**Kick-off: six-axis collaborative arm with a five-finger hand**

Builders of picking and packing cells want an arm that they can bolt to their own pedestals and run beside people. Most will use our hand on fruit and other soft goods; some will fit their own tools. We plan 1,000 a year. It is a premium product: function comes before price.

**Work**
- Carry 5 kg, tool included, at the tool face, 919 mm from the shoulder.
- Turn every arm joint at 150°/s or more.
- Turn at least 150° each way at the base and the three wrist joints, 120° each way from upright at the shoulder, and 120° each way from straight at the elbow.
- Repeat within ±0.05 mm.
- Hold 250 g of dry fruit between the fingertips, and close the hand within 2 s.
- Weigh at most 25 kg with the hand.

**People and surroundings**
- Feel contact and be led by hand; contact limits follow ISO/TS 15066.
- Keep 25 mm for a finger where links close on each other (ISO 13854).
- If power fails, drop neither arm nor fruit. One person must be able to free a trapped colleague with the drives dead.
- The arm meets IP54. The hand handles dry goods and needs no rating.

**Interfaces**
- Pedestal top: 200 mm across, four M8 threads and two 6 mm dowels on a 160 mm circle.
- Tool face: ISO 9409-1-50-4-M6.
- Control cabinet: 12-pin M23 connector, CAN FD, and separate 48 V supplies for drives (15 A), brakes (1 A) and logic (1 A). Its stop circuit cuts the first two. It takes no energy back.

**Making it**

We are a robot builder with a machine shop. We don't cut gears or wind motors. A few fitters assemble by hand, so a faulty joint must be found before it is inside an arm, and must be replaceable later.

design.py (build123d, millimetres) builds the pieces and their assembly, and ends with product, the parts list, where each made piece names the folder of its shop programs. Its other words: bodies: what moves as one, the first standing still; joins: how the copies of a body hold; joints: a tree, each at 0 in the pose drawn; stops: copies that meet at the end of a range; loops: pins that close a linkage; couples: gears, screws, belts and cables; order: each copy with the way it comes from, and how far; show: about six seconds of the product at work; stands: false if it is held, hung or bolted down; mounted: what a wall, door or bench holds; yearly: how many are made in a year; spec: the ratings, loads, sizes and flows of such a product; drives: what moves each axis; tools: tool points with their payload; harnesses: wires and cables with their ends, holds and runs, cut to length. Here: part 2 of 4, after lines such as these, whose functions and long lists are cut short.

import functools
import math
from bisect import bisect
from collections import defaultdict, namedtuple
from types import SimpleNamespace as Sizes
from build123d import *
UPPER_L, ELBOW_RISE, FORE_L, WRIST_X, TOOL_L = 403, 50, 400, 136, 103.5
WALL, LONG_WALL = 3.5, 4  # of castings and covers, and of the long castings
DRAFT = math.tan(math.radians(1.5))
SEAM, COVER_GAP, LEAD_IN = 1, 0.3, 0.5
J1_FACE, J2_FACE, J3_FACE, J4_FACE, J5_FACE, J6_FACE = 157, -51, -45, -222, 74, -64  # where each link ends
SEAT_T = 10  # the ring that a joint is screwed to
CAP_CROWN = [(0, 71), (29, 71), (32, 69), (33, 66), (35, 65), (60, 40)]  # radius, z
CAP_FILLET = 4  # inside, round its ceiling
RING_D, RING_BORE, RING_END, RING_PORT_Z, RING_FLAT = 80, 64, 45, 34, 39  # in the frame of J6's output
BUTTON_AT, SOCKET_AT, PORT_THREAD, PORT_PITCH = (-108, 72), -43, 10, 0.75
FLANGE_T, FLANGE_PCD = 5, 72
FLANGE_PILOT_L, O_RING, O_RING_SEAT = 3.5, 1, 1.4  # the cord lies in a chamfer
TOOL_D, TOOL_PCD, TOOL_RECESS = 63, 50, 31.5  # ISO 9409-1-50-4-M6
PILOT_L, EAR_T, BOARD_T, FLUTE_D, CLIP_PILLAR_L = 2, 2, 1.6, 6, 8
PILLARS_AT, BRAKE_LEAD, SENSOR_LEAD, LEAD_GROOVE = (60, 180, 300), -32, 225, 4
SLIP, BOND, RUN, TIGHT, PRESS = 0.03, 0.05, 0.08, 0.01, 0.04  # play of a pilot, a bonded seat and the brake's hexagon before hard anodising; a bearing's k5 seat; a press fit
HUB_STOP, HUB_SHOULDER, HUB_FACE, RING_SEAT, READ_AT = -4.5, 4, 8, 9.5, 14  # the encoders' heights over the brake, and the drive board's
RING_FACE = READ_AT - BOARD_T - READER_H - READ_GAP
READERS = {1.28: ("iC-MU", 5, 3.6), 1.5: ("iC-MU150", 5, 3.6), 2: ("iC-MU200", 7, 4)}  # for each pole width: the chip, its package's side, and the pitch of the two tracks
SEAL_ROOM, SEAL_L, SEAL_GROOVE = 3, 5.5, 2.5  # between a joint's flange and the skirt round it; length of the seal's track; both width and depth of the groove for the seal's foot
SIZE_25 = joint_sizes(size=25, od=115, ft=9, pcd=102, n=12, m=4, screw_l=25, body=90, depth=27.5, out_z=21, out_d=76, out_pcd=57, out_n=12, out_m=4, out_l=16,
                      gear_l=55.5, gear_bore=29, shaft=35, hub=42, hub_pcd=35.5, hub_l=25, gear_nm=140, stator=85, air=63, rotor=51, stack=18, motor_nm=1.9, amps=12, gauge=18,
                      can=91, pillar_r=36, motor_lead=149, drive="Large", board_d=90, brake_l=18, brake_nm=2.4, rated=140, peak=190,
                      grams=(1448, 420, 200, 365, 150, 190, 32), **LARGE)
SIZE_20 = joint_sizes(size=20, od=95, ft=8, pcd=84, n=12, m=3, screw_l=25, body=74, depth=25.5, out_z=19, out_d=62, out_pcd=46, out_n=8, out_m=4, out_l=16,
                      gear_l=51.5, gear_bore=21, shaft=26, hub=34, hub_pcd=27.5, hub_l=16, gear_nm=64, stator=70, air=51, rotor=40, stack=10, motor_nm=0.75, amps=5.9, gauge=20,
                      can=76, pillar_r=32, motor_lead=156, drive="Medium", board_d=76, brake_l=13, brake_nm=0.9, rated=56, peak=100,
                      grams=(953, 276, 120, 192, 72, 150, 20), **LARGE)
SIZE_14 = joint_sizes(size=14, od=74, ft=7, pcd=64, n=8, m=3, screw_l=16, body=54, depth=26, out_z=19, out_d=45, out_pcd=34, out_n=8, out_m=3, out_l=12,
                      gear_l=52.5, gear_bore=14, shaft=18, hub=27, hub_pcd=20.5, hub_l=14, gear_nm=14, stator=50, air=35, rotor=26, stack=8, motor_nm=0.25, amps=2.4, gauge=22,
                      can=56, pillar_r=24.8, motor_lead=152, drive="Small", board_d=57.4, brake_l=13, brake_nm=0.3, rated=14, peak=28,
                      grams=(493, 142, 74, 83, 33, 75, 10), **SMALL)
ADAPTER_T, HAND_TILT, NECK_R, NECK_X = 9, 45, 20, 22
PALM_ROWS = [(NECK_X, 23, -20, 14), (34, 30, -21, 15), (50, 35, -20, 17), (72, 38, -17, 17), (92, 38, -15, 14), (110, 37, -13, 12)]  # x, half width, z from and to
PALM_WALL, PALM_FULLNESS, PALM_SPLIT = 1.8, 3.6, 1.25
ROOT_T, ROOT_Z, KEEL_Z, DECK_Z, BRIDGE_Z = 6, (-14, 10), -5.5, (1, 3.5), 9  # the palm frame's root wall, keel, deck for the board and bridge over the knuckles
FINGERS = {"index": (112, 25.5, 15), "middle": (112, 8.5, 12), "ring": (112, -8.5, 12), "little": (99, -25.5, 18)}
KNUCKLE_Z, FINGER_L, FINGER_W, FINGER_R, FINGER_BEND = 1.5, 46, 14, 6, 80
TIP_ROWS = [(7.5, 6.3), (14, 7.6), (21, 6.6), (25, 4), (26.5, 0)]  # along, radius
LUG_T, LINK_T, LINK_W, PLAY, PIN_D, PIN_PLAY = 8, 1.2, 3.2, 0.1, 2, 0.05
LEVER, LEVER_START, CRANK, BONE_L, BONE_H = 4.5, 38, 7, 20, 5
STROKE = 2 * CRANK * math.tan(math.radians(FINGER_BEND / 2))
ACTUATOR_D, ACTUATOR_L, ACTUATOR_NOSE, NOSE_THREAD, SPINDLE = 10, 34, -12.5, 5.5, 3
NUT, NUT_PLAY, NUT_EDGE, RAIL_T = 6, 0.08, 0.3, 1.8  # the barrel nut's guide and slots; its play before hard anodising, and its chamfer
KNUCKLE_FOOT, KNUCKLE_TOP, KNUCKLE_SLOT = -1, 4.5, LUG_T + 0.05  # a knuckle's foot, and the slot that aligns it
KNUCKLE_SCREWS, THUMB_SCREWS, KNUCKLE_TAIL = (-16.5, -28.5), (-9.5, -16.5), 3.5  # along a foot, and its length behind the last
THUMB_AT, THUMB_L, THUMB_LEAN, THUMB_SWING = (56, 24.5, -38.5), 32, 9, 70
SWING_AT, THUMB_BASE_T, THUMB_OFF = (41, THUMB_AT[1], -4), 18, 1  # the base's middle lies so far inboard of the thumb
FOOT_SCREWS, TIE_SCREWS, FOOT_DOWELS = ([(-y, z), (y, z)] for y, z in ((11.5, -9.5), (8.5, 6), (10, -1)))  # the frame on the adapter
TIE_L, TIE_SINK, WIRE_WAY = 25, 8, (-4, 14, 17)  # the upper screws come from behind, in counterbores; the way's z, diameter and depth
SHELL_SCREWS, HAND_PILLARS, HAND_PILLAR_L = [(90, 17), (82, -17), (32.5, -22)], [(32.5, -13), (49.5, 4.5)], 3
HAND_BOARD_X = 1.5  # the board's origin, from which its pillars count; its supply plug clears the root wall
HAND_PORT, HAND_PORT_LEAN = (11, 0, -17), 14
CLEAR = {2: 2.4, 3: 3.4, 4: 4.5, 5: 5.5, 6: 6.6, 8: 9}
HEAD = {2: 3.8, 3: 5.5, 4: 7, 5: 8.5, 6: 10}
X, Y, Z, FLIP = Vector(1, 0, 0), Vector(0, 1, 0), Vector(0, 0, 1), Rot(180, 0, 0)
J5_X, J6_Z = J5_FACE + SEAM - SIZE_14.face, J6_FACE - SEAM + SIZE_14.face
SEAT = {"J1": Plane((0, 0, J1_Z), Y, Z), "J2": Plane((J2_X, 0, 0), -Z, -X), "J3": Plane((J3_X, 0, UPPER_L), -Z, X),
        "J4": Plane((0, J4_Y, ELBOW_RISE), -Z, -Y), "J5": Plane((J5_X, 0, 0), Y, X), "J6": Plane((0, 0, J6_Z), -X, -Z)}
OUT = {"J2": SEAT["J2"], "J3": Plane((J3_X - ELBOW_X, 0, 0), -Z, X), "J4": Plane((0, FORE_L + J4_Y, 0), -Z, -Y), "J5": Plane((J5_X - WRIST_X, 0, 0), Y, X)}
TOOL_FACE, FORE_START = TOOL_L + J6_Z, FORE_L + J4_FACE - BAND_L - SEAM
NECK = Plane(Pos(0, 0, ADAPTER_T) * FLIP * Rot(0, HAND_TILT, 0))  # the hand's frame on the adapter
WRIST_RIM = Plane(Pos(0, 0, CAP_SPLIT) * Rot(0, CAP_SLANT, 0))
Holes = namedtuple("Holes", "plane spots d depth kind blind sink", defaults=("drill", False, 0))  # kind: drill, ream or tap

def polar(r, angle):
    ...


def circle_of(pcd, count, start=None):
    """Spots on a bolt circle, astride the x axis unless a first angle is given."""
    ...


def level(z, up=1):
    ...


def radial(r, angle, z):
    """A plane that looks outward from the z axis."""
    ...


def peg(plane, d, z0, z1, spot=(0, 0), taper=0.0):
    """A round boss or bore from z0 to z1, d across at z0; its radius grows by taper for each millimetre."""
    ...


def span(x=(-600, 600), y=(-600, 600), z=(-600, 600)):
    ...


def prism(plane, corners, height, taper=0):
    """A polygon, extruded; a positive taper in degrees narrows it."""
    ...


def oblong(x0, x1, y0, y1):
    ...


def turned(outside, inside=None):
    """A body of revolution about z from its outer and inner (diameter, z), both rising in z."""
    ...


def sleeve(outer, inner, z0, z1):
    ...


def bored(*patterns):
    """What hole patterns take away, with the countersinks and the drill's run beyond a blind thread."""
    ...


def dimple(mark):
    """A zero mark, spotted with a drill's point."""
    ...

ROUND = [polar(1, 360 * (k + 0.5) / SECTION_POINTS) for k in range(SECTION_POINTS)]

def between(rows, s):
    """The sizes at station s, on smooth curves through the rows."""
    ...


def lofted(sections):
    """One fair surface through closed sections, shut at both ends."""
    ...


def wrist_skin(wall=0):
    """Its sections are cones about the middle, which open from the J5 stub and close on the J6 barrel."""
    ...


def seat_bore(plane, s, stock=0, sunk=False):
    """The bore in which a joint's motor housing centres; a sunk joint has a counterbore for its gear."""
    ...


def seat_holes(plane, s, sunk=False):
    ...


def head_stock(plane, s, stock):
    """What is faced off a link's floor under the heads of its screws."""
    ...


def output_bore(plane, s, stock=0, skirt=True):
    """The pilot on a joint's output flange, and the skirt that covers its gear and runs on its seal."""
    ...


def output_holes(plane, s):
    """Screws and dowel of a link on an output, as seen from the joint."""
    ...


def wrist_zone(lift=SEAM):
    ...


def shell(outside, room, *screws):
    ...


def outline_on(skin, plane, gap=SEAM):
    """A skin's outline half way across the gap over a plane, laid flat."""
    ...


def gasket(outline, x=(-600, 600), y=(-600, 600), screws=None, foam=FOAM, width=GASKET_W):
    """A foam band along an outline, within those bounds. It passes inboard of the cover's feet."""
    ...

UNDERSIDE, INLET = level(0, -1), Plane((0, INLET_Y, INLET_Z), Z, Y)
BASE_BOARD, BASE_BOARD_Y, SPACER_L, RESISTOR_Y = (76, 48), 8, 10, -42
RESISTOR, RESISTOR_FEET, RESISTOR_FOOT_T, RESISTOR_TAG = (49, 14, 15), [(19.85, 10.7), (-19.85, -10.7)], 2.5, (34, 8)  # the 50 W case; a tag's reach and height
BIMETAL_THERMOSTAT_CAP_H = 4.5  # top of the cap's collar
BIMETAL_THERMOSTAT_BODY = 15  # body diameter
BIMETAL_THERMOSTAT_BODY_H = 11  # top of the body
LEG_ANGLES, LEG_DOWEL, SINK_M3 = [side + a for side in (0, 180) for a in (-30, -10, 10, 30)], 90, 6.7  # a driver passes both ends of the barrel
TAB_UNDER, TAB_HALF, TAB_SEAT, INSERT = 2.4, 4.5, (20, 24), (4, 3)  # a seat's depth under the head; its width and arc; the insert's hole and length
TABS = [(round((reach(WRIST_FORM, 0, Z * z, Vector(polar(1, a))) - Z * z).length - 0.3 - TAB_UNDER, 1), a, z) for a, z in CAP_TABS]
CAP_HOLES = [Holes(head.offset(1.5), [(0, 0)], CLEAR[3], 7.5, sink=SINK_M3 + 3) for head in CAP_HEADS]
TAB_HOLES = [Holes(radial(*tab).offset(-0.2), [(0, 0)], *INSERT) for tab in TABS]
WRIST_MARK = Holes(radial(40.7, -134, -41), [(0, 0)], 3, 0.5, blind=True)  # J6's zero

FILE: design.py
def wrist_outside(stock=0):
    return wrist_skin() & span(x=(J5_FACE + SEAM - WRIST_X - stock, 99), z=(J6_FACE - stock, 70))


def tab_seats(stock):
    width, arc = TAB_SEAT
    with BuildPart() as seats:
        for r, a, z in TABS:
            with BuildSketch(level(z - TAB_HALF + stock)):
                SlotArc(Edge.make_circle(r - stock - width / 2, start_angle=a - arc / 2, end_angle=a + arc / 2), width)
            extrude(amount=32)
    return seats.part


def wrist_hollow(stock=0):
    floor = OUT["J5"].origin.X + SIZE_14.face + SIZE_14.floor_t
    pads = [Rot(0, 0, a) * span((r - 2.5, 45), (-TAB_HALF - 1, TAB_HALF + 1), (z - TAB_HALF - 4, z + 25)) for r, a, z in TABS]
    with BuildPart() as room:
        add(wrist_skin(WALL) & span(x=(floor, 99), z=(J6_Z + SIZE_14.mount_t + SEAT_T, 66)))
        add(pads + head_stock(OUT["J5"], SIZE_14, stock), mode=Mode.SUBTRACT)
        add([wrist_zone(stock), tab_seats(stock), output_bore(OUT["J5"], SIZE_14, stock, skirt=False), seat_bore(SEAT["J6"], SIZE_14, stock, sunk=True)])
    return room.part


def make_wrist():
    with BuildPart() as link:
        add(wrist_outside())
        add([wrist_hollow(), dimple(WRIST_MARK)], mode=Mode.SUBTRACT)
        add(bored(*output_holes(OUT["J5"], SIZE_14), seat_holes(SEAT["J6"], SIZE_14, sunk=True), *CAP_HOLES), mode=Mode.SUBTRACT)
    return link.part


def wrist_cap_parts():
    """The outside, the room in it, and the tabs in which its ribs end."""
    ribs = [Rot(0, 0, a) * prism(level(z - TAB_HALF), oblong(r - 0.2 - INSERT[1], 45, -TAB_HALF + 0.5, TAB_HALF - 0.5), 95, -0.6) for r, a, z in TABS]
    crown = turned([(2 * CAP_CROWN[-1][0], -40)] + [(2 * r, z) for r, z in CAP_CROWN[:0:-1]])
    ceiling = turned([(110, -45), (110, 39), (54, CAP_CROWN[0][1] - WALL)])
    tabs = [(rib & peg(Plane.XY, 2 * r - 0.5, z - TAB_HALF, 50, taper=0.01)) - wrist_zone() for rib, (r, _, z) in zip(ribs, TABS)]
    with BuildPart() as room:
        add(wrist_skin(WALL) & ceiling)
        fillet(room.edges().filter_by(lambda edge: edge.is_closed).sort_by(Axis.Z)[-2:], CAP_FILLET)
    return wrist_skin() & crown & wrist_zone(), room.part.cut(*ribs), tabs


def make_wrist_cap():
    outside, room, tabs = wrist_cap_parts()
    with BuildPart() as cap:
        add([shell(outside, room), *tabs])
        add(bored(*TAB_HOLES), mode=Mode.SUBTRACT)
    return cap.part


def make_wrist_gasket():
    """It is narrowed where it passes the tabs."""
    outline = outline_on(wrist_skin, WRIST_RIM)
    with BuildPart() as band:
        add(gasket(outline))
        with Locations(*[(x / WRIST_RIM.z_dir.Z, y) for x, y in (polar(r, a) for r, a, _ in TABS)]):
            Hole(10)
        add(gasket(outline, width=1.8))
    return band.part


# ======== Seam rings: moulded lip seals, which run greased on machined faces inside the seams
# A section is given as its lower and its upper side, both from the inside outward. A lip is drawn 0.25 into its track.

def skirt_seal_profile(s):
    """J1 to J4: its foot is squeezed by a fifth between both walls of a groove, and so grips harder when warm. Its lip runs in the next link's skirt."""
    inner, outer, floor = s.od - 0.6, s.od + 2 * SEAL_GROOVE + 0.6, -SEAL_GROOVE
    foot = [(inner, floor + 0.8), (inner + 1.6, floor), (outer - 1.6, floor), (outer, floor + 0.8), (outer, floor + 1.1), (s.od + 2.2, floor + 1.8)]
    return ([*foot, (s.od + 2.4, SEAL_L - 1.3), (s.skirt - 0.8, 2.1), (s.skirt + 0.5, 2.5)],
            [(s.od - 0.3, SEAL_L), (s.skirt - 2.2, SEAL_L)])


def wrist_seal_profile():
    """J5 and J6: it is pressed between the gear and its counterbore, and its lip runs on the output flange."""
    s, bore, gear, top = SIZE_14, SIZE_14.od + 1, SIZE_14.out_z - 1, SIZE_14.face - SEAM
    return ([(s.out_d - 0.5, top - 0.6), (s.out_d + 4, gear), (s.body - 1.2, gear), (s.body - 1.2, gear - 2), (s.body, gear - 3),
             (bore - 0.6, gear - 3), (bore + 0.4, gear - 2), (bore + 0.6, top)],
            [(s.out_d + 0.4, top), (s.out_d + 6, gear + 1.3), (bore - 7, gear + 1.3), (bore - 6, top)])


def make_seam_ring_25():
    return turned(*skirt_seal_profile(SIZE_25))


def make_seam_ring_20():
    return turned(*skirt_seal_profile(SIZE_20))


def make_seam_ring_14():
    return turned(*wrist_seal_profile())


def make_band_seam_ring():
    return turned(*skirt_seal_profile(SIZE_14))


# ======== Tool ring and tool flange, in the frame of J6's output

RING_FLOOR, TOOL_PILLAR_L, TOOL_BOARD_D = SIZE_14.face + SIZE_14.floor_t, 5, 58
TOOL_PILLARS = [polar(25, a) for a in (15, 135, -75)]
PORTS = [radial(RING_FLAT, a, RING_PORT_Z) for a in (SOCKET_AT, *BUTTON_AT)]
PORT_FACE_D = 13
PORT_HOLES = [Holes(port, [(0, 0)], PORT_THREAD, 8, "tap") for port in PORTS]
RING_HOLES = [Holes(level(RING_END), circle_of(FLANGE_PCD, 6, -15), 3, 7, "tap", True), Holes(level(RING_FLOOR), TOOL_PILLARS, 3, SIZE_14.floor_t, "tap")]
TOOL_DOWEL_AT = 135
TOOL_SCREWS, TOOL_DOWEL = circle_of(TOOL_PCD, 4, 0), polar(TOOL_PCD / 2, TOOL_DOWEL_AT)
FLANGE_HOLES = [Holes(level(TOOL_FACE), TOOL_SCREWS, 6, 9, "tap", True), Holes(level(TOOL_FACE), [TOOL_DOWEL], 6, 6, "ream", True),
                Holes(level(RING_END + FLANGE_T), RING_HOLES[0].spots, CLEAR[3], FLANGE_T, sink=SINK_M3)]


def tool_ring_profile():
    s = SIZE_14
    return ([(RING_D - 1, s.face), (RING_D, s.face + LEAD_IN), (RING_D, RING_END)],
            [(s.pilot + 1, s.face), (s.pilot, s.face + LEAD_IN), (s.pilot, RING_FLOOR), (RING_BORE, RING_FLOOR), (RING_BORE, RING_END - O_RING_SEAT),
             (RING_BORE + 2 * O_RING_SEAT, RING_END)])


def make_tool_ring():
    with BuildPart() as ring:
        add(turned(*tool_ring_profile()))
        add([peg(port, PORT_FACE_D, 0, 3) for port in PORTS], mode=Mode.SUBTRACT)
        add(bored(*output_holes(Plane.XY, SIZE_14), *RING_HOLES, *PORT_HOLES), mode=Mode.SUBTRACT)
    return ring.part


def tool_flange_profile():
    pilot, low, brim = RING_BORE - SLIP, RING_END - FLANGE_PILOT_L, RING_END + FLANGE_T
    outside = [(pilot - 1, low), (pilot, low + LEAD_IN), (pilot, RING_END), (RING_D, RING_END), (RING_D, brim - 0.3), (RING_D - 0.6, brim),
               (TOOL_D, brim), (TOOL_D, TOOL_FACE - LEAD_IN), (TOOL_D - 1, TOOL_FACE)]
    inside = [(58, low), (58, RING_END), (40, RING_END), (40, TOOL_FACE - 8), (0, TOOL_FACE - 8)]
    recess = [(0, TOOL_FACE - 6), (TOOL_RECESS, TOOL_FACE - 6), (TOOL_RECESS, TOOL_FACE - LEAD_IN), (TOOL_RECESS + 1, TOOL_FACE)]
    return outside, inside + recess


def make_tool_flange():
    with BuildPart() as flange:
        add(turned(*tool_flange_profile()))
        add(bored(*FLANGE_HOLES), mode=Mode.SUBTRACT)
    return flange.part


def round_board(d, hole, screws, notches, notch_w, notch_r):
    with BuildPart() as board:
        with BuildSketch():
            Circle(d / 2)
            Circle(hole / 2, mode=Mode.SUBTRACT)
            with Locations(*screws):
                Circle(1.6, mode=Mode.SUBTRACT)
            with Locations(*[Location(polar(notch_r + 10, a), a) for a in notches]):
                RectangleRounded(20, notch_w, 1.5, mode=Mode.SUBTRACT)
        extrude(amount=BOARD_T)
    return board.part


def make_tool_board():
    return round_board(TOOL_BOARD_D, 15, TOOL_PILLARS, (SOCKET_AT, *BUTTON_AT), 13, 21)


# ======== The joints' own pieces

def motor_housing_profile(s):
    seat, bearing, step, lip = s.sleeve - SLIP, s.bearing[1] + SLIP, -s.depth - 0.5, s.wall - s.bearing[2] - 0.3
    outside = [(s.can - 1, s.back), (s.can, s.back + LEAD_IN), (s.can, step - 3), (seat - 1, step - 3), (seat, step - 2.5), (seat, -s.mount_t), (s.od, -s.mount_t), (s.od, 0)]
    inside = [(s.bearing[1] - 3, s.back), (s.bearing[1] - 3, lip), (bearing, lip), (bearing, s.wall - 0.3), (bearing + 0.6, s.wall),
              (s.stator - 2, s.wall), (s.stator - 2, s.stack_end), (s.stator + BOND, s.stack_end), (s.stator + BOND, step - LEAD_IN), (s.stator + 1, step),
              (s.body + SLIP, step), (s.body + SLIP, -LEAD_IN), (s.body + 1, 0)]
    return outside, inside


def motor_housing_holes(s):
    back, thick = level(s.back, -1), s.wall - s.back
    return [Holes(back, [polar(s.pillar_r, a) for a in PILLARS_AT], 3, 5, "tap", True), Holes(back, [polar(s.lead_r, s.motor_lead)], s.coil + 1, thick),
            Holes(level(0), circle_of(s.pcd, s.n), CLEAR[s.m], s.mount_t)]


def keeper_holes(s):
    """Two countersunk screws hold the motor housing on the gear, and two the output flange, until the links' screws are in."""
    return (Holes(level(-s.mount_t, -1), circle_of((s.sleeve + s.od + 1) / 2, 2, 0), CLEAR[3], s.mount_t, sink=SINK_M3 + 0.2),
            Holes(level(s.face), circle_of(s.out_pcd, 2), CLEAR[3], s.flange_t, sink=SINK_M3 + 0.2))


def lead_groove(s):
    """The floor of the groove for the torque sensor's lead, at the gear's back; it breaks into the gear's bore."""
    return radial(s.body / 2 - 1, -SENSOR_LEAD, -s.depth)


def motor_housing(s):
    with BuildPart() as housing:
        add(turned(*motor_housing_profile(s)))
        add(bored(*motor_housing_holes(s), keeper_holes(s)[0]), mode=Mode.SUBTRACT)
        with BuildSketch(lead_groove(s)):
            SlotCenterPoint((s.back / 2, 0), (0, 0), LEAD_GROOVE)
        extrude(amount=4, mode=Mode.SUBTRACT)
    return housing.part


def rotor_shaft_profile(s):
    """From the tail: encoder hub, brake, bearing, magnets, and a cup that centres on the gear's hub."""
    tail, corners, journal, seat = s.tail - SLIP, s.bearing[0] - SLIP, s.bearing[0] + TIGHT, s.rotor - BOND
    collar, cup, top, hub = s.bearing[0] + 1.3, max(s.rotor, s.hub) + 3, s.hub_end + PILOT_L, s.hub + SLIP
    outside = [(tail - 0.6, s.shaft_end), (tail, s.shaft_end + 0.3), (tail, s.shaft_stop), (corners, s.shaft_stop), (corners, s.back), (journal, s.back + 1), (journal, s.wall),
               (collar, s.wall), (collar, s.seat_end), (seat - 0.6, s.seat_end), (seat, s.seat_end + 0.3), (seat, s.stack_top), (cup, s.stack_top), (cup, top)]
    return outside, [(s.bore, s.shaft_end), (s.bore, s.hub_end), (hub, s.hub_end), (hub, top - 0.3), (hub + 0.6, top)]


def rotor_shaft_holes(s):
    """Three screws into every other thread of the gear's hub, as seen from the tail."""
    return Holes(level(s.seat_end, -1), circle_of(s.hub_pcd, 3, 90), CLEAR[3], s.hub_end - s.seat_end)


def needs_flutes(s):
    return s.hub_pcd - FLUTE_D < s.bearing[0]


def rotor_shaft(s):
    holes = rotor_shaft_holes(s)
    with BuildPart() as shaft:
        add(turned(*rotor_shaft_profile(s)))
        add(bored(holes), mode=Mode.SUBTRACT)
        if needs_flutes(s):  # the screws' heads pass along the tail
            add([peg(holes.plane, FLUTE_D, 0, s.seat_end - s.shaft_end, spot) for spot in holes.spots], mode=Mode.SUBTRACT)
        with BuildSketch(level(s.back)):  # a hexagon drives the brake disc
            Circle(s.bearing[0])
            RegularPolygon(s.hexagon / 2, 6, major_radius=False, mode=Mode.SUBTRACT)
        extrude(amount=s.shaft_stop - s.back, mode=Mode.SUBTRACT)
    return shaft.part


# The encoder hubs stand on the brake's end. Each is held by a set screw, and comes off with its ring.
def rotor_hub_profile(s):
    """It stops on the end of the hexagon, and holds the bearing of the cable tube."""
    (_, _, bore, rim), boss, seat = s.rings, s.tail + 8, s.tube_bearing[1] - TIGHT
    outside = [(s.tail + 4, HUB_STOP), (s.tail + 4, 0.5), (boss, 0.5), (boss, HUB_FACE - 2), (rim, HUB_FACE - 2), (rim, HUB_FACE), (bore - BOND, HUB_FACE), (bore - BOND, HUB_FACE + 1)]
    inside = [(s.tail + 0.6, HUB_STOP), (s.tail, HUB_STOP + 0.3), (s.tail, HUB_SHOULDER), (seat, HUB_SHOULDER), (seat, HUB_FACE - 0.3), (seat + 0.6, HUB_FACE),
              (bore - 2.5, HUB_FACE), (bore - 2.5, HUB_FACE + 1)]
    return outside, inside


def output_hub_profile(s):
    """It stops on that bearing's inner ring, which brings both rings into one plane."""
    bore, neck, disc, top = s.tube_bearing[0] + TIGHT, s.rings[0] - BOND, s.rings[1] - 2.5, READ_AT + 0.5
    outside = [(bore + 1.5, HUB_FACE), (bore + 1.5, HUB_FACE + 0.4), (disc, HUB_FACE + 0.4), (disc, RING_SEAT), (neck, RING_SEAT), (neck, top - 0.3), (neck - 0.6, top)]
    return outside, [(bore + 0.4, HUB_FACE), (bore, HUB_FACE + 0.3), (bore, top)]


def set_screw_holes(s):
    """In the rotor's hub, and in the output's."""
    return Holes(radial(s.tail / 2 + 4, 0, 2.2), [(0, 0)], 2, 4, "tap"), Holes(radial(s.rings[0] / 2, 0, RING_FACE + 1.5), [(0, 0)], 2, 2.5, "tap")


def encoder_hub(profile, hole):
    with BuildPart() as hub:
        add(turned(*profile))
        add(bored(hole), mode=Mode.SUBTRACT)
    return hub.part


def output_flange_profile(s):
    """A ring centres in the recess of the gear's output, clear of its input shaft; a boss centres the next link, and a neck holds the cable tube."""
    ring, low, relief = s.shaft + 5 - SLIP, s.out_z - 1.5, s.shaft + 1.5
    pilot, boss, neck, top, seat = s.pilot - SLIP, s.face + 3, s.tube_bearing[0] + 4, s.tube_top + 1, s.tube[0] - PRESS
    outside = [(ring - 0.6, low), (ring, low + 0.3), (ring, s.out_z), (s.out_d, s.out_z), (s.out_d, s.face - 0.3), (s.out_d - 0.6, s.face), (pilot, s.face),
               (pilot, boss - LEAD_IN), (pilot - 1, boss), (neck, boss), (neck, top)]
    inside = [(relief, low), (relief, s.roof), (seat + 0.6, s.roof), (seat, s.roof + LEAD_IN), (seat, s.tube_top), (s.tube_bore, s.tube_top),
              (s.tube_bore, top - LEAD_IN), (s.tube_bore + 1, top)]
    return outside, inside


def output_flange_holes(s):
    screws, dowel = (h._replace(plane=level(s.face), depth=s.flange_t) for h in output_holes(Plane.XY, s))
    return screws, dowel._replace(d=dowel.d + SLIP), keeper_holes(s)[1]


def output_flange(s):
    with BuildPart() as flange:
        add(turned(*output_flange_profile(s)))
        add(bored(*output_flange_holes(s)), mode=Mode.SUBTRACT)
    return flange.part


def cable_tube(s):
    return sleeve(*s.tube, s.tube_end, s.tube_top)


# The middle of each lying socket's mouth, and the way it looks
SOCKETS = {25: {"in": ((30, 0), 0), "out": ((-14, -29), -50), "motor": ((-20, 20.5), 180)},
           20: {"in": ((26, 0), 0), "out": ((-13, -24), -50), "motor": ((-17.5, 19.5), 180)}}
SOCKET_PEGS = {"in": (3, [(-4.6, -2.35), (-4.6, 2.35)]), "motor": (3, [(-4.6, 0)]), "out": (1.7, [(-3.2, -2.5), (-3.2, 2.5)])}  # Micro-Fit 2x4 and 2x3, Nano-Fit 2x3


def drive_board(s, *pegged):
    with BuildPart() as board:
        add(round_board(s.board_d, s.rings[0] + 1, [polar(s.pillar_r, a) for a in PILLARS_AT], (s.motor_lead, BRAKE_LEAD), s.coil * 3 - 7, s.can / 2 - 4 * s.coil + 12))
        for socket, like in pegged:
            d, spots = SOCKET_PEGS[like]
            with Locations(Location(*SOCKETS[s.size][socket])), Locations(*spots):
                Hole(d / 2)
    return board.part


ENCODER_BOARD_W = 12.6


def reader_radius(pole, pairs):
    """A chip's middle lies midway between the master track, which these pole pairs fill, and the nonius track inside it."""
    return pairs * pole / math.pi - READERS[pole][2] / 2


def encoder_board_ends(s):
    """Its inner and outer edge, from the joint's axis."""
    pole, pairs = s.tracks[0]
    return s.rings[0] / 2 + 0.6, round(reader_radius(pole, pairs) + READERS[pole][1] / 2 + 1.4, 1)


def encoder_board(s):
    """It is soldered flat under the drive board, and so brings both chips to their rings past the legs of the sockets."""
    inner, outer = encoder_board_ends(s)
    with BuildPart() as board:
        with BuildSketch():
            with Locations((inner, 0)):
                RectangleRounded(outer - inner, ENCODER_BOARD_W, 1, align=(Align.MIN, Align.CENTER))
        extrude(amount=BOARD_T)
    return board.part


def make_motor_housing_25():
    return motor_housing(SIZE_25)


def make_motor_housing_20():
    return motor_housing(SIZE_20)


def make_motor_housing_14():
    return motor_housing(SIZE_14)


def make_rotor_shaft_25():
    return rotor_shaft(SIZE_25)


def make_rotor_shaft_20():
    return rotor_shaft(SIZE_20)


def make_rotor_shaft_14():
    return rotor_shaft(SIZE_14)


def make_output_flange_25():
    return output_flange(SIZE_25)


def make_output_flange_20():
    return output_flange(SIZE_20)


def make_output_flange_14():
    return output_flange(SIZE_14)


def make_cable_tube_25():
    return cable_tube(SIZE_25)


def make_cable_tube_20():
    return cable_tube(SIZE_20)


def make_cable_tube_14():
    return cable_tube(SIZE_14)


def make_large_rotor_hub():
    return encoder_hub(rotor_hub_profile(SIZE_25), set_screw_holes(SIZE_25)[0])


def make_small_rotor_hub():
    return encoder_hub(rotor_hub_profile(SIZE_14), set_screw_holes(SIZE_14)[0])


def make_large_output_hub():
    return encoder_hub(output_hub_profile(SIZE_25), set_screw_holes(SIZE_25)[1])


def make_small_output_hub():
    return encoder_hub(output_hub_profile(SIZE_14), set_screw_holes(SIZE_14)[1])


def make_large_drive_board():
    return drive_board(SIZE_25, ("in", "in"), ("out", "in"), ("motor", "motor"))


def make_medium_drive_board():
    return drive_board(SIZE_20, ("in", "in"), ("out", "out"), ("motor", "motor"))


def make_small_drive_board():
    return drive_board(SIZE_14)


def make_large_encoder_board():
    return encoder_board(SIZE_25)


def make_small_encoder_board():
    return encoder_board(SIZE_14)


# ======== Hand

def palm_section(x, wall=0):
    """The palm's outline across x; both halves lean in from the parting."""
    half, low, high = between(PALM_ROWS, x)
    half -= wall * math.hypot(1, between(PALM_ROWS, x + 1)[0] - half)
    points = []
    for u, v in ROUND:
        tall = (high - PALM_SPLIT if u < 0 else PALM_SPLIT - low) - wall
        size = (abs(u) ** PALM_FULLNESS + abs(v) ** PALM_FULLNESS) ** (-1 / PALM_FULLNESS)
        points.append(Vector(x, v * size * (half - 3 * DRAFT * tall * abs(u) * size), PALM_SPLIT - u * size * tall))
    return points


@functools.cache
def palm_skin(wall=0):
    first, last = PALM_ROWS[0][0], PALM_ROWS[-1][0]
    return lofted([palm_section(first + (last - first) * k / 35, wall) for k in range(36)])


NECK_FACE = Plane(NECK.location * Plane((NECK_X, 0, 0), Y, X).location)
NECK_PORT = Plane(NECK.location * Pos(*HAND_PORT) * Rot(0, 180 + HAND_PORT_LEAN, 0))
ADAPTER_GRIP, ADAPTER_SINK, ADAPTER_ANGLES = 3, 10.5, (90, 180, 270)  # the hand leans over the flange's fourth thread, which stays free
ADAPTER_SCREWS = [polar(TOOL_PCD / 2, a) for a in ADAPTER_ANGLES]
ADAPTER_HOLES = Holes(UNDERSIDE, ADAPTER_SCREWS, CLEAR[6], ADAPTER_GRIP)
DOWEL_SLOT, DOWEL_SLOT_DEPTH = (7, 6 + SLIP), 4.5  # the pilot centres the adapter, so the dowel only stops it turning
TIE_SEAT = Plane(NECK.location * Plane((NECK_X + ROOT_T - TIE_L, 0, 0), -Y, -X).location)
NECK_HOLES = [Holes(NECK_FACE, FOOT_SCREWS, 4, 11.5, "tap", True), Holes(NECK_FACE, TIE_SCREWS, CLEAR[4], TIE_L - ROOT_T),
              Holes(NECK_FACE, FOOT_DOWELS, 3 + SLIP, 6, "ream", True)]
NECK_PORT_HOLE = Holes(NECK_PORT, [(0, 0)], PORT_THREAD, 10, "tap")


def adapter_outside(stock=0):
    pilot = TOOL_RECESS - SLIP + 2 * stock
    mouth = [NECK.from_local_coords(p) for p in palm_section(NECK_X)]
    root = [Vector(-u * NECK_R, -v * NECK_R, ADAPTER_T - 1) for u, v in ROUND]
    with BuildPart() as adapter:
        add(turned([(pilot - 1, -3 - stock), (pilot, LEAD_IN - 3 - stock), (pilot, -stock), (TOOL_D, -stock), (TOOL_D, ADAPTER_T - 2), (TOOL_D - 4, ADAPTER_T)]))
        add(lofted([[a + (b - a) * k / 7 for a, b in zip(root, mouth)] for k in range(8)]))
    return adapter.part


def dowel_slot():
    """It points at the pilot."""
    with BuildSketch() as slot:
        with Locations(Location(TOOL_DOWEL, TOOL_DOWEL_AT)):
            SlotOverall(*DOWEL_SLOT)
    return slot.face()


def make_hand_adapter():
    way_z, way_d, way_depth = WIRE_WAY
    with BuildPart() as adapter:
        add(adapter_outside())
        with BuildSketch(level(ADAPTER_GRIP)):  # open counterbores
            with Locations(*[Location(polar(TOOL_PCD / 2 + 5, a), a) for a in ADAPTER_ANGLES]):
                SlotCenterToCenter(10, ADAPTER_SINK)
        extrude(amount=40, mode=Mode.SUBTRACT)
        add([peg(NECK_FACE, way_d, 1, -way_depth, (0, way_z)), peg(NECK_PORT, PORT_FACE_D, 0, 5)], mode=Mode.SUBTRACT)
        add([peg(TIE_SEAT, TIE_SINK, 0, 25, spot) for spot in TIE_SCREWS], mode=Mode.SUBTRACT)
        extrude(dowel_slot(), DOWEL_SLOT_DEPTH, Z, mode=Mode.SUBTRACT)
        add(bored(ADAPTER_HOLES, *NECK_HOLES, NECK_PORT_HOLE), mode=Mode.SUBTRACT)
    return adapter.part


# The palm frame is milled from the solid. Each knuckle lies in a slot in its underside, drawn up by two countersunk screws.
ACTUATOR_LEAD, THUMB_BAY = ACTUATOR_NOSE - ACTUATOR_L + 1.5, 9.5
ROOT_X, ROOT_HALF, FRAME_HALF, FRAME_EDGE, FRAME_BACK, FRAME_R = NECK_X + ROOT_T, 16, 31, 2, 11.5, 3.2
SPINE_Y, WAIST_Y, KEEL_END, BRIDGE_X, WIRE_NOTCH, BOSS_SINK = (-25.5, 12.5), -19, 63.5, (62, 71), (32, 4), 6  # the notch's end and half width
KNUCKLE_SEATS = [Plane((x, y, KNUCKLE_Z + KNUCKLE_TOP), X, -Z) for x, y, _ in FINGERS.values()] + [Plane(Z * KNUCKLE_TOP + SWING_AT, Y, -Z)]
SLOT_MOUTHS = [DECK_Z[0]] * len(FINGERS) + [KEEL_Z]
ROOT_FACE, BOARD_DECK = Plane((NECK_X, 0, 0), -Y, -X), Plane((HAND_BOARD_X, 0, DECK_Z[1]), X, Z)
ROOT_HOLES = [Holes(ROOT_FACE, FOOT_SCREWS, CLEAR[4], ROOT_T), Holes(ROOT_FACE, TIE_SCREWS, 4, ROOT_T, "tap"), Holes(ROOT_FACE, FOOT_DOWELS, 3 + SLIP, 6, "ream", True)]

FRAME_HOLES = [Holes(level(BRIDGE_Z), [(x + along, y) for x, y, _ in FINGERS.values() for along in KNUCKLE_SCREWS], CLEAR[3], BRIDGE_Z - KNUCKLE_Z - KNUCKLE_TOP, sink=SINK_M3),
               Holes(level(DECK_Z[1]), [(SWING_AT[0], SWING_AT[1] + along) for along in KNUCKLE_SCREWS], CLEAR[3], DECK_Z[1] - SWING_AT[2] - KNUCKLE_TOP, sink=SINK_M3),
               Holes(BOARD_DECK, HAND_PILLARS, 2, 4, "tap", True), Holes(level(DECK_Z[1]), SHELL_SCREWS, CLEAR[2], DECK_Z[1] - DECK_Z[0])]
LEAD_WAY = Holes(level(DECK_Z[1]), [((KEEL_END + BRIDGE_X[1]) / 2, FINGERS["ring"][1])], 6, DECK_Z[1] - DECK_Z[0])  # for the ring finger's lead; both rims are chamfered


def knuckle_line(back, half):
    """The stepped edge that lies so far behind the knuckles, from -y to +y."""
    (short, y0, _), (long, y1, _) = FINGERS["little"], FINGERS["ring"]
    step = (y0 + y1) / 2
    return [(short - back, -half), (short - back, step), (long - back, step), (long - back, half)]


def frame_plan():
    """With notches for the supply and for the little and middle fingers' leads, and the bay for the thumb."""
    (near, far), (end, half) = SPINE_Y, WIRE_NOTCH
    with BuildSketch() as plan:
        Polygon((NECK_X, -ROOT_HALF), (29.5, -ROOT_HALF), (29.5, near), (49.5, near), (51.5, WAIST_Y), (58, WAIST_Y), (BRIDGE_X[0], -FRAME_HALF),
                *knuckle_line(FRAME_BACK, FRAME_HALF), (BRIDGE_X[1], FRAME_HALF), (BRIDGE_X[1], 5.5), (64, 5.5), (60, THUMB_BAY), (51, THUMB_BAY), (48, far), (33, far),
                (29.5, ROOT_HALF), (NECK_X, ROOT_HALF), (NECK_X, half), (end, half), (end, -half), (NECK_X, -half), align=None)
        fillet([corner for corner in plan.vertices() if corner.X > ROOT_X and abs(corner.Y) < FRAME_HALF - 1], FRAME_R)
    return plan.sketch


def keel_plan():
    """It fills the frame's width as far as the fingers' actuators, and runs on between them in two ribs."""
    with BuildSketch() as plan:
        Polygon((20, -18), (37, -18), (37, -30), (52, -30), (52, WAIST_Y), (77, WAIST_Y), (77, -14), (KEEL_END, -14), (KEEL_END, -3), (97, -3), (97, 3), (KEEL_END, 3),
                (KEEL_END, 18), (20, 18), align=None)
        fillet([corner for corner in plan.vertices() if ROOT_X < corner.X < BRIDGE_X[1] and WAIST_Y + 0.5 < corner.Y < THUMB_BAY], FRAME_R)
    return plan.sketch


def deck_plan():
    """The room for the board, between the root wall and the bridge."""
    with BuildSketch() as plan:
        Polygon((ROOT_X, -40), (BRIDGE_X[0], -40), (BRIDGE_X[0], -20), (BRIDGE_X[1], -20), (BRIDGE_X[1], 40), (ROOT_X, 40), align=None)
        fillet(plan.vertices(), FRAME_R)
    return plan.sketch


def knuckle_slot(screws, wider=0):
    """Seen on a knuckle's seat, from under its pin."""
    with BuildSketch() as slot:
        with Locations((screws[1] - KNUCKLE_TAIL - 2 - wider, 0)):
            RectangleRounded(14 - screws[1] + 2 * wider, KNUCKLE_SLOT + 2 * wider, 2.2 + wider, align=(Align.MIN, Align.CENTER))
    return slot.sketch


def make_palm_frame():
    with BuildPart() as frame:
        extrude(Pos(0, 0, ROOT_Z[0]) * frame_plan(), ROOT_Z[1] - ROOT_Z[0], Z)
        add([span((ROOT_X, 200), z=(BRIDGE_Z, 50)), span((ROOT_X, 200), z=(-50, KEEL_Z))], mode=Mode.SUBTRACT)
        extrude(Pos(0, 0, DECK_Z[1]) * deck_plan(), 10, Z, mode=Mode.SUBTRACT)
        extrude(Pos(0, 0, DECK_Z[0]) * (Face.make_rect(300, 100) - keel_plan()), 10, -Z, mode=Mode.SUBTRACT)
        flanks = frame.edges().filter_by(Axis.X).filter_by_position(Axis.Z, BRIDGE_Z - 0.1, BRIDGE_Z + 0.1).sort_by(Axis.Y)
        chamfer([flanks[0], flanks[-1]], FRAME_EDGE)
        for seat, mouth in zip(KNUCKLE_SEATS, SLOT_MOUTHS):
            depth = seat.origin.Z - mouth
            extrude(seat * knuckle_slot(KNUCKLE_SCREWS), depth, -Z, mode=Mode.SUBTRACT)
            extrude(seat.offset(depth) * knuckle_slot(KNUCKLE_SCREWS, LEAD_IN), LEAD_IN, Z, taper=45, mode=Mode.SUBTRACT)
        add(bored(*ROOT_HOLES, *FRAME_HOLES, LEAD_WAY), mode=Mode.SUBTRACT)
        chamfer([rim for rim in frame.edges().filter_by(GeomType.CIRCLE) if math.dist((rim.arc_center.X, rim.arc_center.Y), *LEAD_WAY.spots) < 0.1], LEAD_IN)
        add([peg(level(DECK_Z[1]), BOSS_SINK, 0, 10, spot) for spot in SHELL_SCREWS[:2]], mode=Mode.SUBTRACT)
    return frame.part


def back_zone():
    return prism(level(PALM_SPLIT), [(NECK_X + COVER_GAP, -50), *knuckle_line(7.5, 50), (NECK_X + COVER_GAP, 50)], 25, 1)


def palm_zone():
    plan = [(NECK_X + COVER_GAP, -50), *knuckle_line(13, 50), (70.5, 50), (70.5, THUMB_BAY), (31.5, THUMB_BAY), (31.5, 50), (NECK_X + COVER_GAP, 50)]
    return prism(level(PALM_SPLIT, -1), [(x, -y) for x, y in plan[::-1]], 30, 1)


def back_shell_parts():
    bosses = [peg(level(DECK_Z[1]), 4.6, 0, 17, spot, DRAFT).cut(peg(level(DECK_Z[1]), 1.8, -1, 6, spot)) for spot in SHELL_SCREWS]
    return palm_skin() & back_zone(), palm_skin(PALM_WALL).cut(*bosses)


SHELL_HEAD = DECK_Z[0] - 2  # where the shells' screws bear


def palm_shell_parts():
    bosses = [peg(Plane.XY, 6.5, DECK_Z[0], -25, spot, 0.018) for spot in SHELL_SCREWS]
    bore = turned([(5.4, -25), (4.6, SHELL_HEAD), (CLEAR[2] + 0.1, SHELL_HEAD), (CLEAR[2], DECK_Z[0])])
    return (palm_skin() & palm_zone()).cut(*[Pos(*spot) * bore for spot in SHELL_SCREWS]), palm_skin(PALM_WALL).cut(*bosses)


def make_back_shell():
    return shell(*back_shell_parts())


def make_palm_shell():
    return shell(*palm_shell_parts())


# A digit's pieces lie flat: x toward the tip, y out of its back and z along its pins.
ANCHOR, TIP_LEVER = polar(LEVER, 90 - LEVER_START), polar(LEVER, LEVER_START - 90)  # the link's two pins, with the digit straight
CRANK_SLOT = [polar(r, FINGER_BEND / 2 - 90) for r in (CRANK - 0.3, math.hypot(CRANK, STROKE / 2) + 0.3)]
FORK = (-LUG_T / 2 - PLAY, LUG_T / 2 + LINK_T + 2 * PLAY)
FORK_DEPTHS, CHANNEL_W, CHANNEL_FLOOR, EDGE_R, CRANK_R = (16, 8), 4.2, 4.5, 1.5, 5.2


def phalanx_outline(length):
    end = Vector(CRANK_SLOT[1])
    heel = Vector(polar(1, FINGER_BEND / 2 - 90 - math.degrees(math.acos((FINGER_R - CRANK_R) / end.length))))
    with BuildSketch() as outline:
        SlotCenterPoint((length / 2, 0), (0, 0), 2 * FINGER_R)
        Polygon((0, 0), heel * FINGER_R, end + heel * CRANK_R, end, align=None)
        with Locations(end):
            Circle(CRANK_R)
        fillet(outline.vertices().sort_by_distance((end.X + CRANK_R, -FINGER_R))[0], 2.2)
    return outline.sketch


def crank_slot():
    with BuildSketch() as slot:
        SlotCenterPoint((Vector(CRANK_SLOT[0]) + CRANK_SLOT[1]) / 2, CRANK_SLOT[0], NUT)
    return slot.sketch


def phalanx_holes(length):
    return Holes(level(FINGER_W / 2), [(length, 0), (0, 0)], PIN_D + SLIP, FINGER_W, "ream")


def phalanx(length):
    """Forked at both ends, with a slotted crank and a channel for the link."""
    with BuildPart() as bone:
        extrude(phalanx_outline(length), FINGER_W / 2, both=True)
        fillet(bone.edges().filter_by(Plane.XY), EDGE_R)
        with BuildSketch(Plane.XZ):
            with Locations((FORK_DEPTHS[0] - 15, sum(FORK) / 2), (length - FORK_DEPTHS[1] + 15, sum(FORK) / 2)):
                RectangleRounded(30, FORK[1] - FORK[0], 2.1)
        extrude(amount=15, both=True, mode=Mode.SUBTRACT)
        add(span((0, length), (-15, CHANNEL_FLOOR), (FORK[1] - CHANNEL_W, FORK[1])), mode=Mode.SUBTRACT)
        extrude(crank_slot(), FINGER_W, both=True, mode=Mode.SUBTRACT)
        add(bored(phalanx_holes(length)), mode=Mode.SUBTRACT)
    return bone.part


def make_finger_phalanx():
    return phalanx(FINGER_L)


def make_thumb_phalanx():
    return phalanx(THUMB_L)


def lug_holes(lever):
    return [Holes(level(LUG_T / 2), [(0, 0)], PIN_D + PIN_PLAY, LUG_T, "ream"), Holes(level(LUG_T / 2), [lever], PIN_D + SLIP, LUG_T, "ream")]


GUIDE_R, JOURNAL_X = NUT / 2 + RAIL_T, (STROKE + NUT) / 2 - 0.5  # round the window in which the nut slides; where the spindle's thread ends
GUIDE_END, HEEL_R = STROKE / 2 + GUIDE_R, 1.1
GUIDE_HOLES = [Holes(Plane((ACTUATOR_NOSE, -CRANK, 0), Y, -X), [(0, 0)], NOSE_THREAD, -ACTUATOR_NOSE - STROKE / 2 - 1, "tap"),
               Holes(Plane((GUIDE_END, -CRANK, 0), Y, X), [(0, 0)], PIN_D + PLAY, GUIDE_END - JOURNAL_X)]


def foot_holes(screws):
    """Those over the actuator's nose are blind."""
    return [Holes(Plane((0, KNUCKLE_TOP, 0), X, Y), [(x, 0)], 3, KNUCKLE_TOP - KNUCKLE_FOOT, "tap", x > ACTUATOR_NOSE) for x in screws]


def knuckle_outline(screws):
    """The lug that a digit hinges on, a foot, and the guide, which takes the crank's side load off the spindle."""
    lug, nose = FINGER_R + 0.4, Vector(STROKE / 2, -CRANK)
    slope = Vector(polar(1, math.degrees(math.atan2(nose.Y, nose.X) + math.acos((lug - GUIDE_R) / nose.length))))
    with BuildSketch() as outline:
        Circle(lug)
        with Locations(nose):
            Circle(GUIDE_R)
        Polygon((ACTUATOR_NOSE, -CRANK - GUIDE_R), (nose.X, -CRANK - GUIDE_R), nose + slope * GUIDE_R, slope * lug, (0, KNUCKLE_TOP),
                (screws[1] - KNUCKLE_TAIL, KNUCKLE_TOP), (screws[1] - KNUCKLE_TAIL, KNUCKLE_FOOT), (ACTUATOR_NOSE, KNUCKLE_FOOT), align=None)
        for corner, radius in (((-5, KNUCKLE_TOP), 2.2), ((ACTUATOR_NOSE, KNUCKLE_FOOT), HEEL_R)):
            fillet(outline.vertices().sort_by_distance(corner)[0], radius)
    return outline.sketch


def nut_guide():
    with BuildSketch() as window:
        with Locations((0, -CRANK)):
            SlotOverall(STROKE + NUT - NUT_PLAY, NUT)
    return window.sketch


def knuckle_body(screws):
    """The whole payload on one fingertip bends the foot, at its first screw, with 160 MPa."""
    with BuildPart() as knuckle:
        extrude(knuckle_outline(screws), LUG_T / 2, both=True)
        extrude(nut_guide(), LUG_T, both=True, mode=Mode.SUBTRACT)
        add(bored(*lug_holes(ANCHOR), *GUIDE_HOLES, *foot_holes(screws)), mode=Mode.SUBTRACT)
    return knuckle.part


def make_knuckle():
    return knuckle_body(KNUCKLE_SCREWS)


def make_thumb_knuckle():
    return knuckle_body(THUMB_SCREWS)


NUT_THREAD = Holes(Plane((NUT / 2, 0, 0), Y, X), [(0, 0)], SPINDLE, NUT, "tap")


def spindle_nut_profile():
    d, half = NUT - NUT_PLAY, FINGER_W / 2
    return [(d - 2 * NUT_EDGE, -half - NUT_EDGE), (d, -half), (d, half), (d - 2 * NUT_EDGE, half + NUT_EDGE)]


def make_spindle_nut():
    """A greased barrel nut, captive on its spindle. Its ends bear on the whole width of both crank cheeks, with 335 MPa at the peak force."""
    with BuildPart() as nut:
        add(turned(spindle_nut_profile()))
        add(bored(NUT_THREAD), mode=Mode.SUBTRACT)
    return nut.part


def tip_bone_outline():
    with BuildSketch() as outline:
        Circle(FINGER_R + 0.4)
        Polygon(*oblong(0, BONE_L, -BONE_H / 2, BONE_H / 2), align=None)
        fillet(outline.vertices().filter_by_position(Axis.X, 4, 7), 2.2)
        chamfer(outline.vertices().group_by(Axis.X)[-1], LEAD_IN)
    return outline.sketch


def make_tip_bone():
    with BuildPart() as bone:
        extrude(tip_bone_outline(), LUG_T / 2, both=True)
        add(bored(*lug_holes(TIP_LEVER)), mode=Mode.SUBTRACT)
    return bone.part


def fingertip_parts():
    with BuildPart() as pad:
        with BuildSketch():
            with BuildLine():
                Polyline(TIP_ROWS[-1], (TIP_ROWS[0][0], 0), TIP_ROWS[0])
                TangentArc(TIP_ROWS[1], TIP_ROWS[0], tangent=(-1, 0))
                Spline(*TIP_ROWS[1:], tangents=((1, 0), (0, -1)))
            make_face()
        revolve(axis=Axis.X)
    return pad.part, span((0, BONE_L), (-BONE_H / 2, BONE_H / 2), (-LUG_T / 2, LUG_T / 2))


def make_fingertip():
    return shell(*fingertip_parts())


def link_length(length):
    return math.dist(ANCHOR, (length + TIP_LEVER[0], TIP_LEVER[1]))


def link_outline(length):
    with BuildSketch() as outline:
        Rectangle(link_length(length), LINK_W, align=(Align.MIN, Align.CENTER))
        with Locations((0, 0), (link_length(length), 0)):
            Circle(PIN_D)
    return outline.sketch


def link_holes(length):
    return Holes(level(LINK_T), [(0, 0), (link_length(length), 0)], PIN_D + PIN_PLAY, LINK_T, "ream")


def digit_link(length):
    with BuildPart() as link:
        extrude(link_outline(length), LINK_T)
        add(bored(link_holes(length)), mode=Mode.SUBTRACT)
    return link.part


def make_finger_link():
    return digit_link(FINGER_L)


def make_thumb_link():
    return digit_link(THUMB_L)


# The thumb base lies flat: its x and y are the hand's x and z. It hinges on one knuckle as a phalanx does, and carries the next in a channel.
BASE_FRONT, BASE_SOLE, BASE_TOP, CHEEK = THUMB_AT[0] + 10.5, THUMB_AT[2] + 13, SWING_AT[2] - 13.5, (LUG_T / 2 + PLAY, FINGER_W / 2)
SWING_PLANE = Plane((SWING_AT[0], SWING_AT[2], -THUMB_OFF), -Z, X)
THUMB_PLANE = Plane((THUMB_AT[0], THUMB_AT[2], -THUMB_OFF), polar(1, THUMB_LEAN - 90), -Z)
THUMB_SEAT = Plane(THUMB_PLANE.location * Plane((0, KNUCKLE_TOP, 0), X, -Y).location)
THUMB_GRIP, THUMB_SINK = 7.5, 6  # the knuckle's screws come from behind, in counterbores
THUMB_HEADS = Plane(THUMB_PLANE.location * Plane((0, KNUCKLE_TOP + THUMB_GRIP, 0), X, Y).location)
THUMB_CHANNEL = 5, -22, ACTUATOR_D + 0.4  # from this height over the seat it passes the actuator: its end and width
CHEEK_TOP, CHEEK_FLANKS = (2.5, 4), [(THUMB_BASE_T / 2 - THUMB_OFF, -9), (-THUMB_BASE_T / 2 - THUMB_OFF, -5)]
THUMB_BASE_HOLES = [Holes(THUMB_SEAT, [(x, 0) for x in THUMB_SCREWS], CLEAR[3], THUMB_GRIP), Holes(SWING_PLANE.offset(CHEEK[1]), [(0, 0)], PIN_D + SLIP, FINGER_W, "ream")]


def thumb_base_outline():
    x, top, floor, heel = SWING_AT[0], SWING_AT[2] + CHEEK_TOP[1], SWING_AT[2] - FORK_DEPTHS[0], THUMB_AT[0] - 7
    with BuildSketch() as outline:
        Polygon((x - CHEEK[1], top), (x - CHEEK[1], -24), (40, -35), (45, -42), (heel, -42), (heel, -34.5), (59.5, BASE_SOLE), (BASE_FRONT, BASE_SOLE), (BASE_FRONT, BASE_TOP),
                (x + CHEEK[1], BASE_TOP), (x + CHEEK[1], top), (x + CHEEK[0], top), (x + CHEEK[0], floor), (x - CHEEK[0], floor), (x - CHEEK[0], top), align=None)
        fillet(outline.vertices().filter_by_position(Axis.Y, -50, top - 1), 2.2)
    return outline.sketch


def swing_slot():
    return SWING_PLANE.location * Rot(0, 0, -THUMB_SWING) * crank_slot()


def make_thumb_base():
    (narrow, top), (height, end, width) = CHEEK_TOP, THUMB_CHANNEL
    with BuildPart() as block:
        extrude(thumb_base_outline(), THUMB_BASE_T / 2, both=True)
        chamfer(block.edges().filter_by(Plane.XY), 1)
        extrude(THUMB_SEAT * knuckle_slot(THUMB_SCREWS), height, THUMB_SEAT.z_dir, mode=Mode.SUBTRACT)
        with BuildSketch(THUMB_SEAT.offset(height)):
            SlotCenterPoint((0, 0), (end, 0), width)
        extrude(amount=30, mode=Mode.SUBTRACT)
        for wide, low in CHEEK_FLANKS:
            add(prism(SWING_PLANE.offset(-FINGER_W), [(math.copysign(narrow, wide), top), (wide, low), (wide, top)], 2 * FINGER_W), mode=Mode.SUBTRACT)
        extrude(swing_slot(), CHEEK[1] + 3, both=True, mode=Mode.SUBTRACT)
        add(bored(*THUMB_BASE_HOLES), mode=Mode.SUBTRACT)
        add([peg(THUMB_HEADS, THUMB_SINK, 0, 15, (x, 0)) for x in THUMB_SCREWS], mode=Mode.SUBTRACT)
    return block.part


HAND_BOARD = (29, 60, -19, 8.5)  # x and y from and to


def make_hand_board():
    with BuildPart() as board:
        with BuildSketch() as plan:
            Polygon(*oblong(*HAND_BOARD), align=None)
            Polygon(*oblong(0, WIRE_NOTCH[0] + 4, -WIRE_NOTCH[1] - 1, WIRE_NOTCH[1] + 1), align=None, mode=Mode.SUBTRACT)
            fillet(plan.vertices(), 1)
            with Locations(*HAND_PILLARS):
                Circle(1.1, mode=Mode.SUBTRACT)
        extrude(amount=BOARD_T)
    return board.part


# ======== Bought parts

def gear_threads(s):
    """In the housing's flange, in the output, and in the input's hub."""
    on_flange, on_output = (h.spots for h in keeper_holes(s))
    return ([Holes(level(0, -1), on_flange, 3, s.ft)],
            [Holes(level(s.out_z), circle_of(s.out_pcd, s.out_n), s.out_m, 2 * s.out_m, blind=True), Holes(level(s.out_z), on_output, 3, 6.5, blind=True)],
            [Holes(level(s.hub_end, -1), circle_of(s.hub_pcd, 6), 3, 6, blind=True)])


def make_gear_housing(s):
    """Strain wave unit: circular spline, seals, the outer ring of its crossed roller bearing, and the torque sensor on its flexspline."""
    with BuildPart() as gear:
        add(turned([(s.body - 1, -s.depth), (s.body, LEAD_IN - s.depth), (s.body, 0), (s.od, 0), (s.od, s.ft), (s.body, s.ft), (s.body, s.out_z - 1)],
                   [(s.shaft + 0.9, -s.depth), (s.shaft + 0.9, 2), (s.out_d + 0.9, 2), (s.out_d + 0.9, s.out_z - 1)]))
        add(bored(Holes(level(s.ft), circle_of(s.pcd, s.n), CLEAR[s.m], s.ft), *gear_threads(s)[0]), mode=Mode.SUBTRACT)
    return gear.part


def make_gear_output(s):
    with BuildPart() as output:
        add(turned([(s.out_d, 2.3), (s.out_d, s.out_z)], [(s.shaft + 0.9, 2.3), (s.shaft + 0.9, s.out_z - 2), (s.shaft + 5, s.out_z - 2), (s.shaft + 5, s.out_z)]))
        add(bored(*gear_threads(s)[1], Holes(level(s.out_z), [(s.out_pcd / 2, 0)], s.out_m + SLIP, s.flange_t, blind=True)), mode=Mode.SUBTRACT)
    return output.part


def make_wave_generator(s):
    with BuildPart() as shaft:
        add(turned([(s.hub, s.hub_end), (s.hub, -s.depth - 0.4), (s.shaft, -s.depth - 0.4), (s.shaft, s.out_z + 1)],
                   [(s.gear_bore, s.hub_end), (s.gear_bore, s.out_z + 1)]))
        add(bored(*gear_threads(s)[2]), mode=Mode.SUBTRACT)
    return shaft.part


def make_stator(s):
    low, high, wound = s.stack_end - s.coil, s.stack_top + s.coil, s.stator - 4
    return turned([(wound - 3, low), (wound, low + 1.5), (wound, s.stack_end), (s.stator, s.stack_end),
                   (s.stator, s.stack_top), (wound, s.stack_top), (wound, high - 1.5), (wound - 3, high)],
                  [(s.air + 3, low), (s.air, s.stack_end), (s.air, s.stack_top), (s.air + 3, high)])


def make_rotor(s):
    return sleeve(s.air - 1.2, s.rotor, s.stack_end, s.stack_top)


def make_bearing_ring(bore, outside, width, outer):
    ring = 0.32 * (outside - bore)
    return sleeve(outside, bore + ring + 0.1, 0, width) if outer else sleeve(bore + ring, bore, 0, width)


def make_brake(s):
    """Coil body, armature and friction plate round the room for the disc, on three ears."""
    bore = s.bearing[0] + 5
    with BuildPart() as brake:
        add(turned([(s.brake, 0), (s.brake, s.brake_l)], [(bore, 0), (bore, 1.9), (s.brake - 5, 1.9), (s.brake - 5, 4.1), (bore, 4.1), (bore, s.brake_l)]))
        with BuildSketch():
            with PolarLocations(s.pillar_r - 5, 3, PILLARS_AT[0]):
                SlotCenterToCenter(10, 7)
            with PolarLocations(s.pillar_r, 3, PILLARS_AT[0]):
                Circle(1.6, mode=Mode.SUBTRACT)
            Circle(s.brake / 2 - 1, mode=Mode.SUBTRACT)
        extrude(amount=EAR_T)
    return brake.part


def make_brake_disc(s):
    with BuildPart() as disc:
        add(turned([(s.brake - 6, 2), (s.brake - 6, 4), (s.bearing[0] + 4, 4), (s.bearing[0] + 4, 8)]))
        with BuildSketch():
            RegularPolygon((s.hexagon + RUN) / 2, 6, major_radius=False)
        extrude(amount=s.brake_l, mode=Mode.SUBTRACT)
    return disc.part


# Each encoder ring has two fine multipole tracks, whose field dies away within a millimetre; their nonius gives the absolute angle to 18 bits.
def make_rotor_encoder_ring(s):
    return sleeve(s.rings[3], s.rings[2], HUB_FACE, RING_FACE)


def make_output_encoder_ring(s):
    return sleeve(s.rings[1], s.rings[0], RING_SEAT, RING_FACE)


def make_insert():
    return sleeve(INSERT[0], 3, -INSERT[1], 0)


def make_o_ring():
    with BuildPart() as ring:
        Torus((RING_BORE + O_RING) / 2, O_RING / 2)
    return ring.part


def make_cable_guard(s):
    bore, brim = s.tube_bore, s.tube_bearing[0] - 0.2
    return turned([(bore - 0.3, -4), (bore + 0.2, -2.5), (bore, -2.5), (bore, 0), (brim, 0), (brim, 1)], [(bore - 1.2, -4), (bore - 1.2, 0.2), (bore + 0.4, 1)])


BUNDLES = {"Large cable clip": 4.5, "Cable clip": 3, "Small cable clip": 2.5}  # what each closes on
GRIP_L, GRIP_SLIT, GRIPS = 8, 0.8, {}


def make_cable_grip(bore, bundle):
    """A slit rubber bush. It is opened over the laid wires and pushed into the mouth of the cable tube, which shuts it and holds them to the joint's output."""
    with BuildPart() as bush:
        add(turned([(bore - 0.6, -GRIP_L), (bore + 0.4, 1.5 - GRIP_L), (bore + 0.4, 0), (bore + 3, 0), (bore + 3, 1.5)], [(bundle, -GRIP_L), (bundle, 1.5)]))
        add(span((0, bore), (-GRIP_SLIT / 2, GRIP_SLIT / 2)), mode=Mode.SUBTRACT)
    return bush.part


def make_screw(standard, d, length):
    """Socket cap, countersunk, pan head or set screw; the origin is under the head, or on top of a flush one."""
    shank = [(0.75 * d, -length), (d, 0.12 * d - length)]
    head = {"ISO4762": [(d, 0), (HEAD.get(d), 0), (HEAD.get(d), d)], "ISO10642": [(d, -0.62 * d), (2.22 * d, 0)], "ISO4026": [(d, 0)]}.get(
        standard, [(d, 0), (1.87 * d, 0), (1.87 * d, 0.4 * d), (1.1 * d, 0.8 * d)])
    with BuildPart() as screw:
        add(turned(shank + head))
        with BuildSketch(level(head[-1][1])):
            RegularPolygon((0.23 if standard == "ISO4026" else 0.38) * d, 6, major_radius=False)
        extrude(amount=-0.5 * d, mode=Mode.SUBTRACT)
    return screw.part


def make_pin(d, length):
    return turned([(0.8 * d, 0), (d, 0.1 * d), (d, length - 0.1 * d), (0.8 * d, length)])


PILLARS = {f"Pillar {sizes[1]}": sizes for sizes in  # thread, length, stud, tapped depth
           [(3, SIZE_25.pillar_l, 6, 7), (3, SIZE_14.pillar_l, 6, 7), (3, CLIP_PILLAR_L, 6, 7), (3, TOOL_PILLAR_L, 4, 4.2), (2, HAND_PILLAR_L, 3, 2.9)]}


def make_pillar(m, length, stud, tapped):
    with BuildPart() as pillar:
        with BuildSketch():
            RegularPolygon(HEAD[m] / 2, 6, major_radius=False, rotation=30)
        extrude(amount=length)
        add(peg(Plane.XY, m, 0, -stud))
        add(peg(Plane.XY, m, length, length - tapped), mode=Mode.SUBTRACT)
    return pillar.part


def make_spacer():
    with BuildPart() as spacer:
        with BuildSketch():
            RegularPolygon(HEAD[3] / 2, 6, major_radius=False)
            Circle(1.5, mode=Mode.SUBTRACT)
        extrude(amount=SPACER_L)
    return spacer.part


def make_nut():
    with BuildPart() as nut:
        with BuildSketch():
            RegularPolygon(HEAD[3] / 2, 6, major_radius=False)
            Circle(1.5, mode=Mode.SUBTRACT)
        extrude(amount=2.4)
    return nut.part


def make_resistor():
    (length, width, height), (tag, tag_z) = RESISTOR, RESISTOR_TAG
    with BuildPart() as resistor:
        Box(length, width, height, align=(Align.CENTER, Align.CENTER, Align.MIN))
        fillet(resistor.edges().filter_by(Axis.X).group_by(Axis.Z)[-1], 4)
        with BuildSketch():
            with Locations(*RESISTOR_FEET):
                Rectangle(9, 7.6)
                Circle(1.6, mode=Mode.SUBTRACT)
        extrude(amount=RESISTOR_FOOT_T)
        add(peg(Plane.YZ, 2, -tag, tag, (0, tag_z)))
    return resistor.part


def make_bimetal_thermostat_body():
    with BuildPart() as body:
        with Locations((0, 0, 0.6)):
            Cylinder(BIMETAL_THERMOSTAT_BODY / 2 - 0.5, BIMETAL_THERMOSTAT_BODY_H - 0.6, align=(Align.CENTER, Align.CENTER, Align.MIN))
        with Locations((0, 0, BIMETAL_THERMOSTAT_CAP_H)):
            Cylinder(BIMETAL_THERMOSTAT_BODY / 2, BIMETAL_THERMOSTAT_BODY_H - BIMETAL_THERMOSTAT_CAP_H, align=(Align.CENTER, Align.CENTER, Align.MIN))
        fillet(body.edges().group_by(Axis.Z)[-1], 0.4)
        with Locations((0, 0, BIMETAL_THERMOSTAT_BODY_H)):
            Box(1.6, BIMETAL_THERMOSTAT_BODY - 2, 3, align=(Align.CENTER, Align.CENTER, Align.CENTER))  # the rib between the tabs
    return body.part
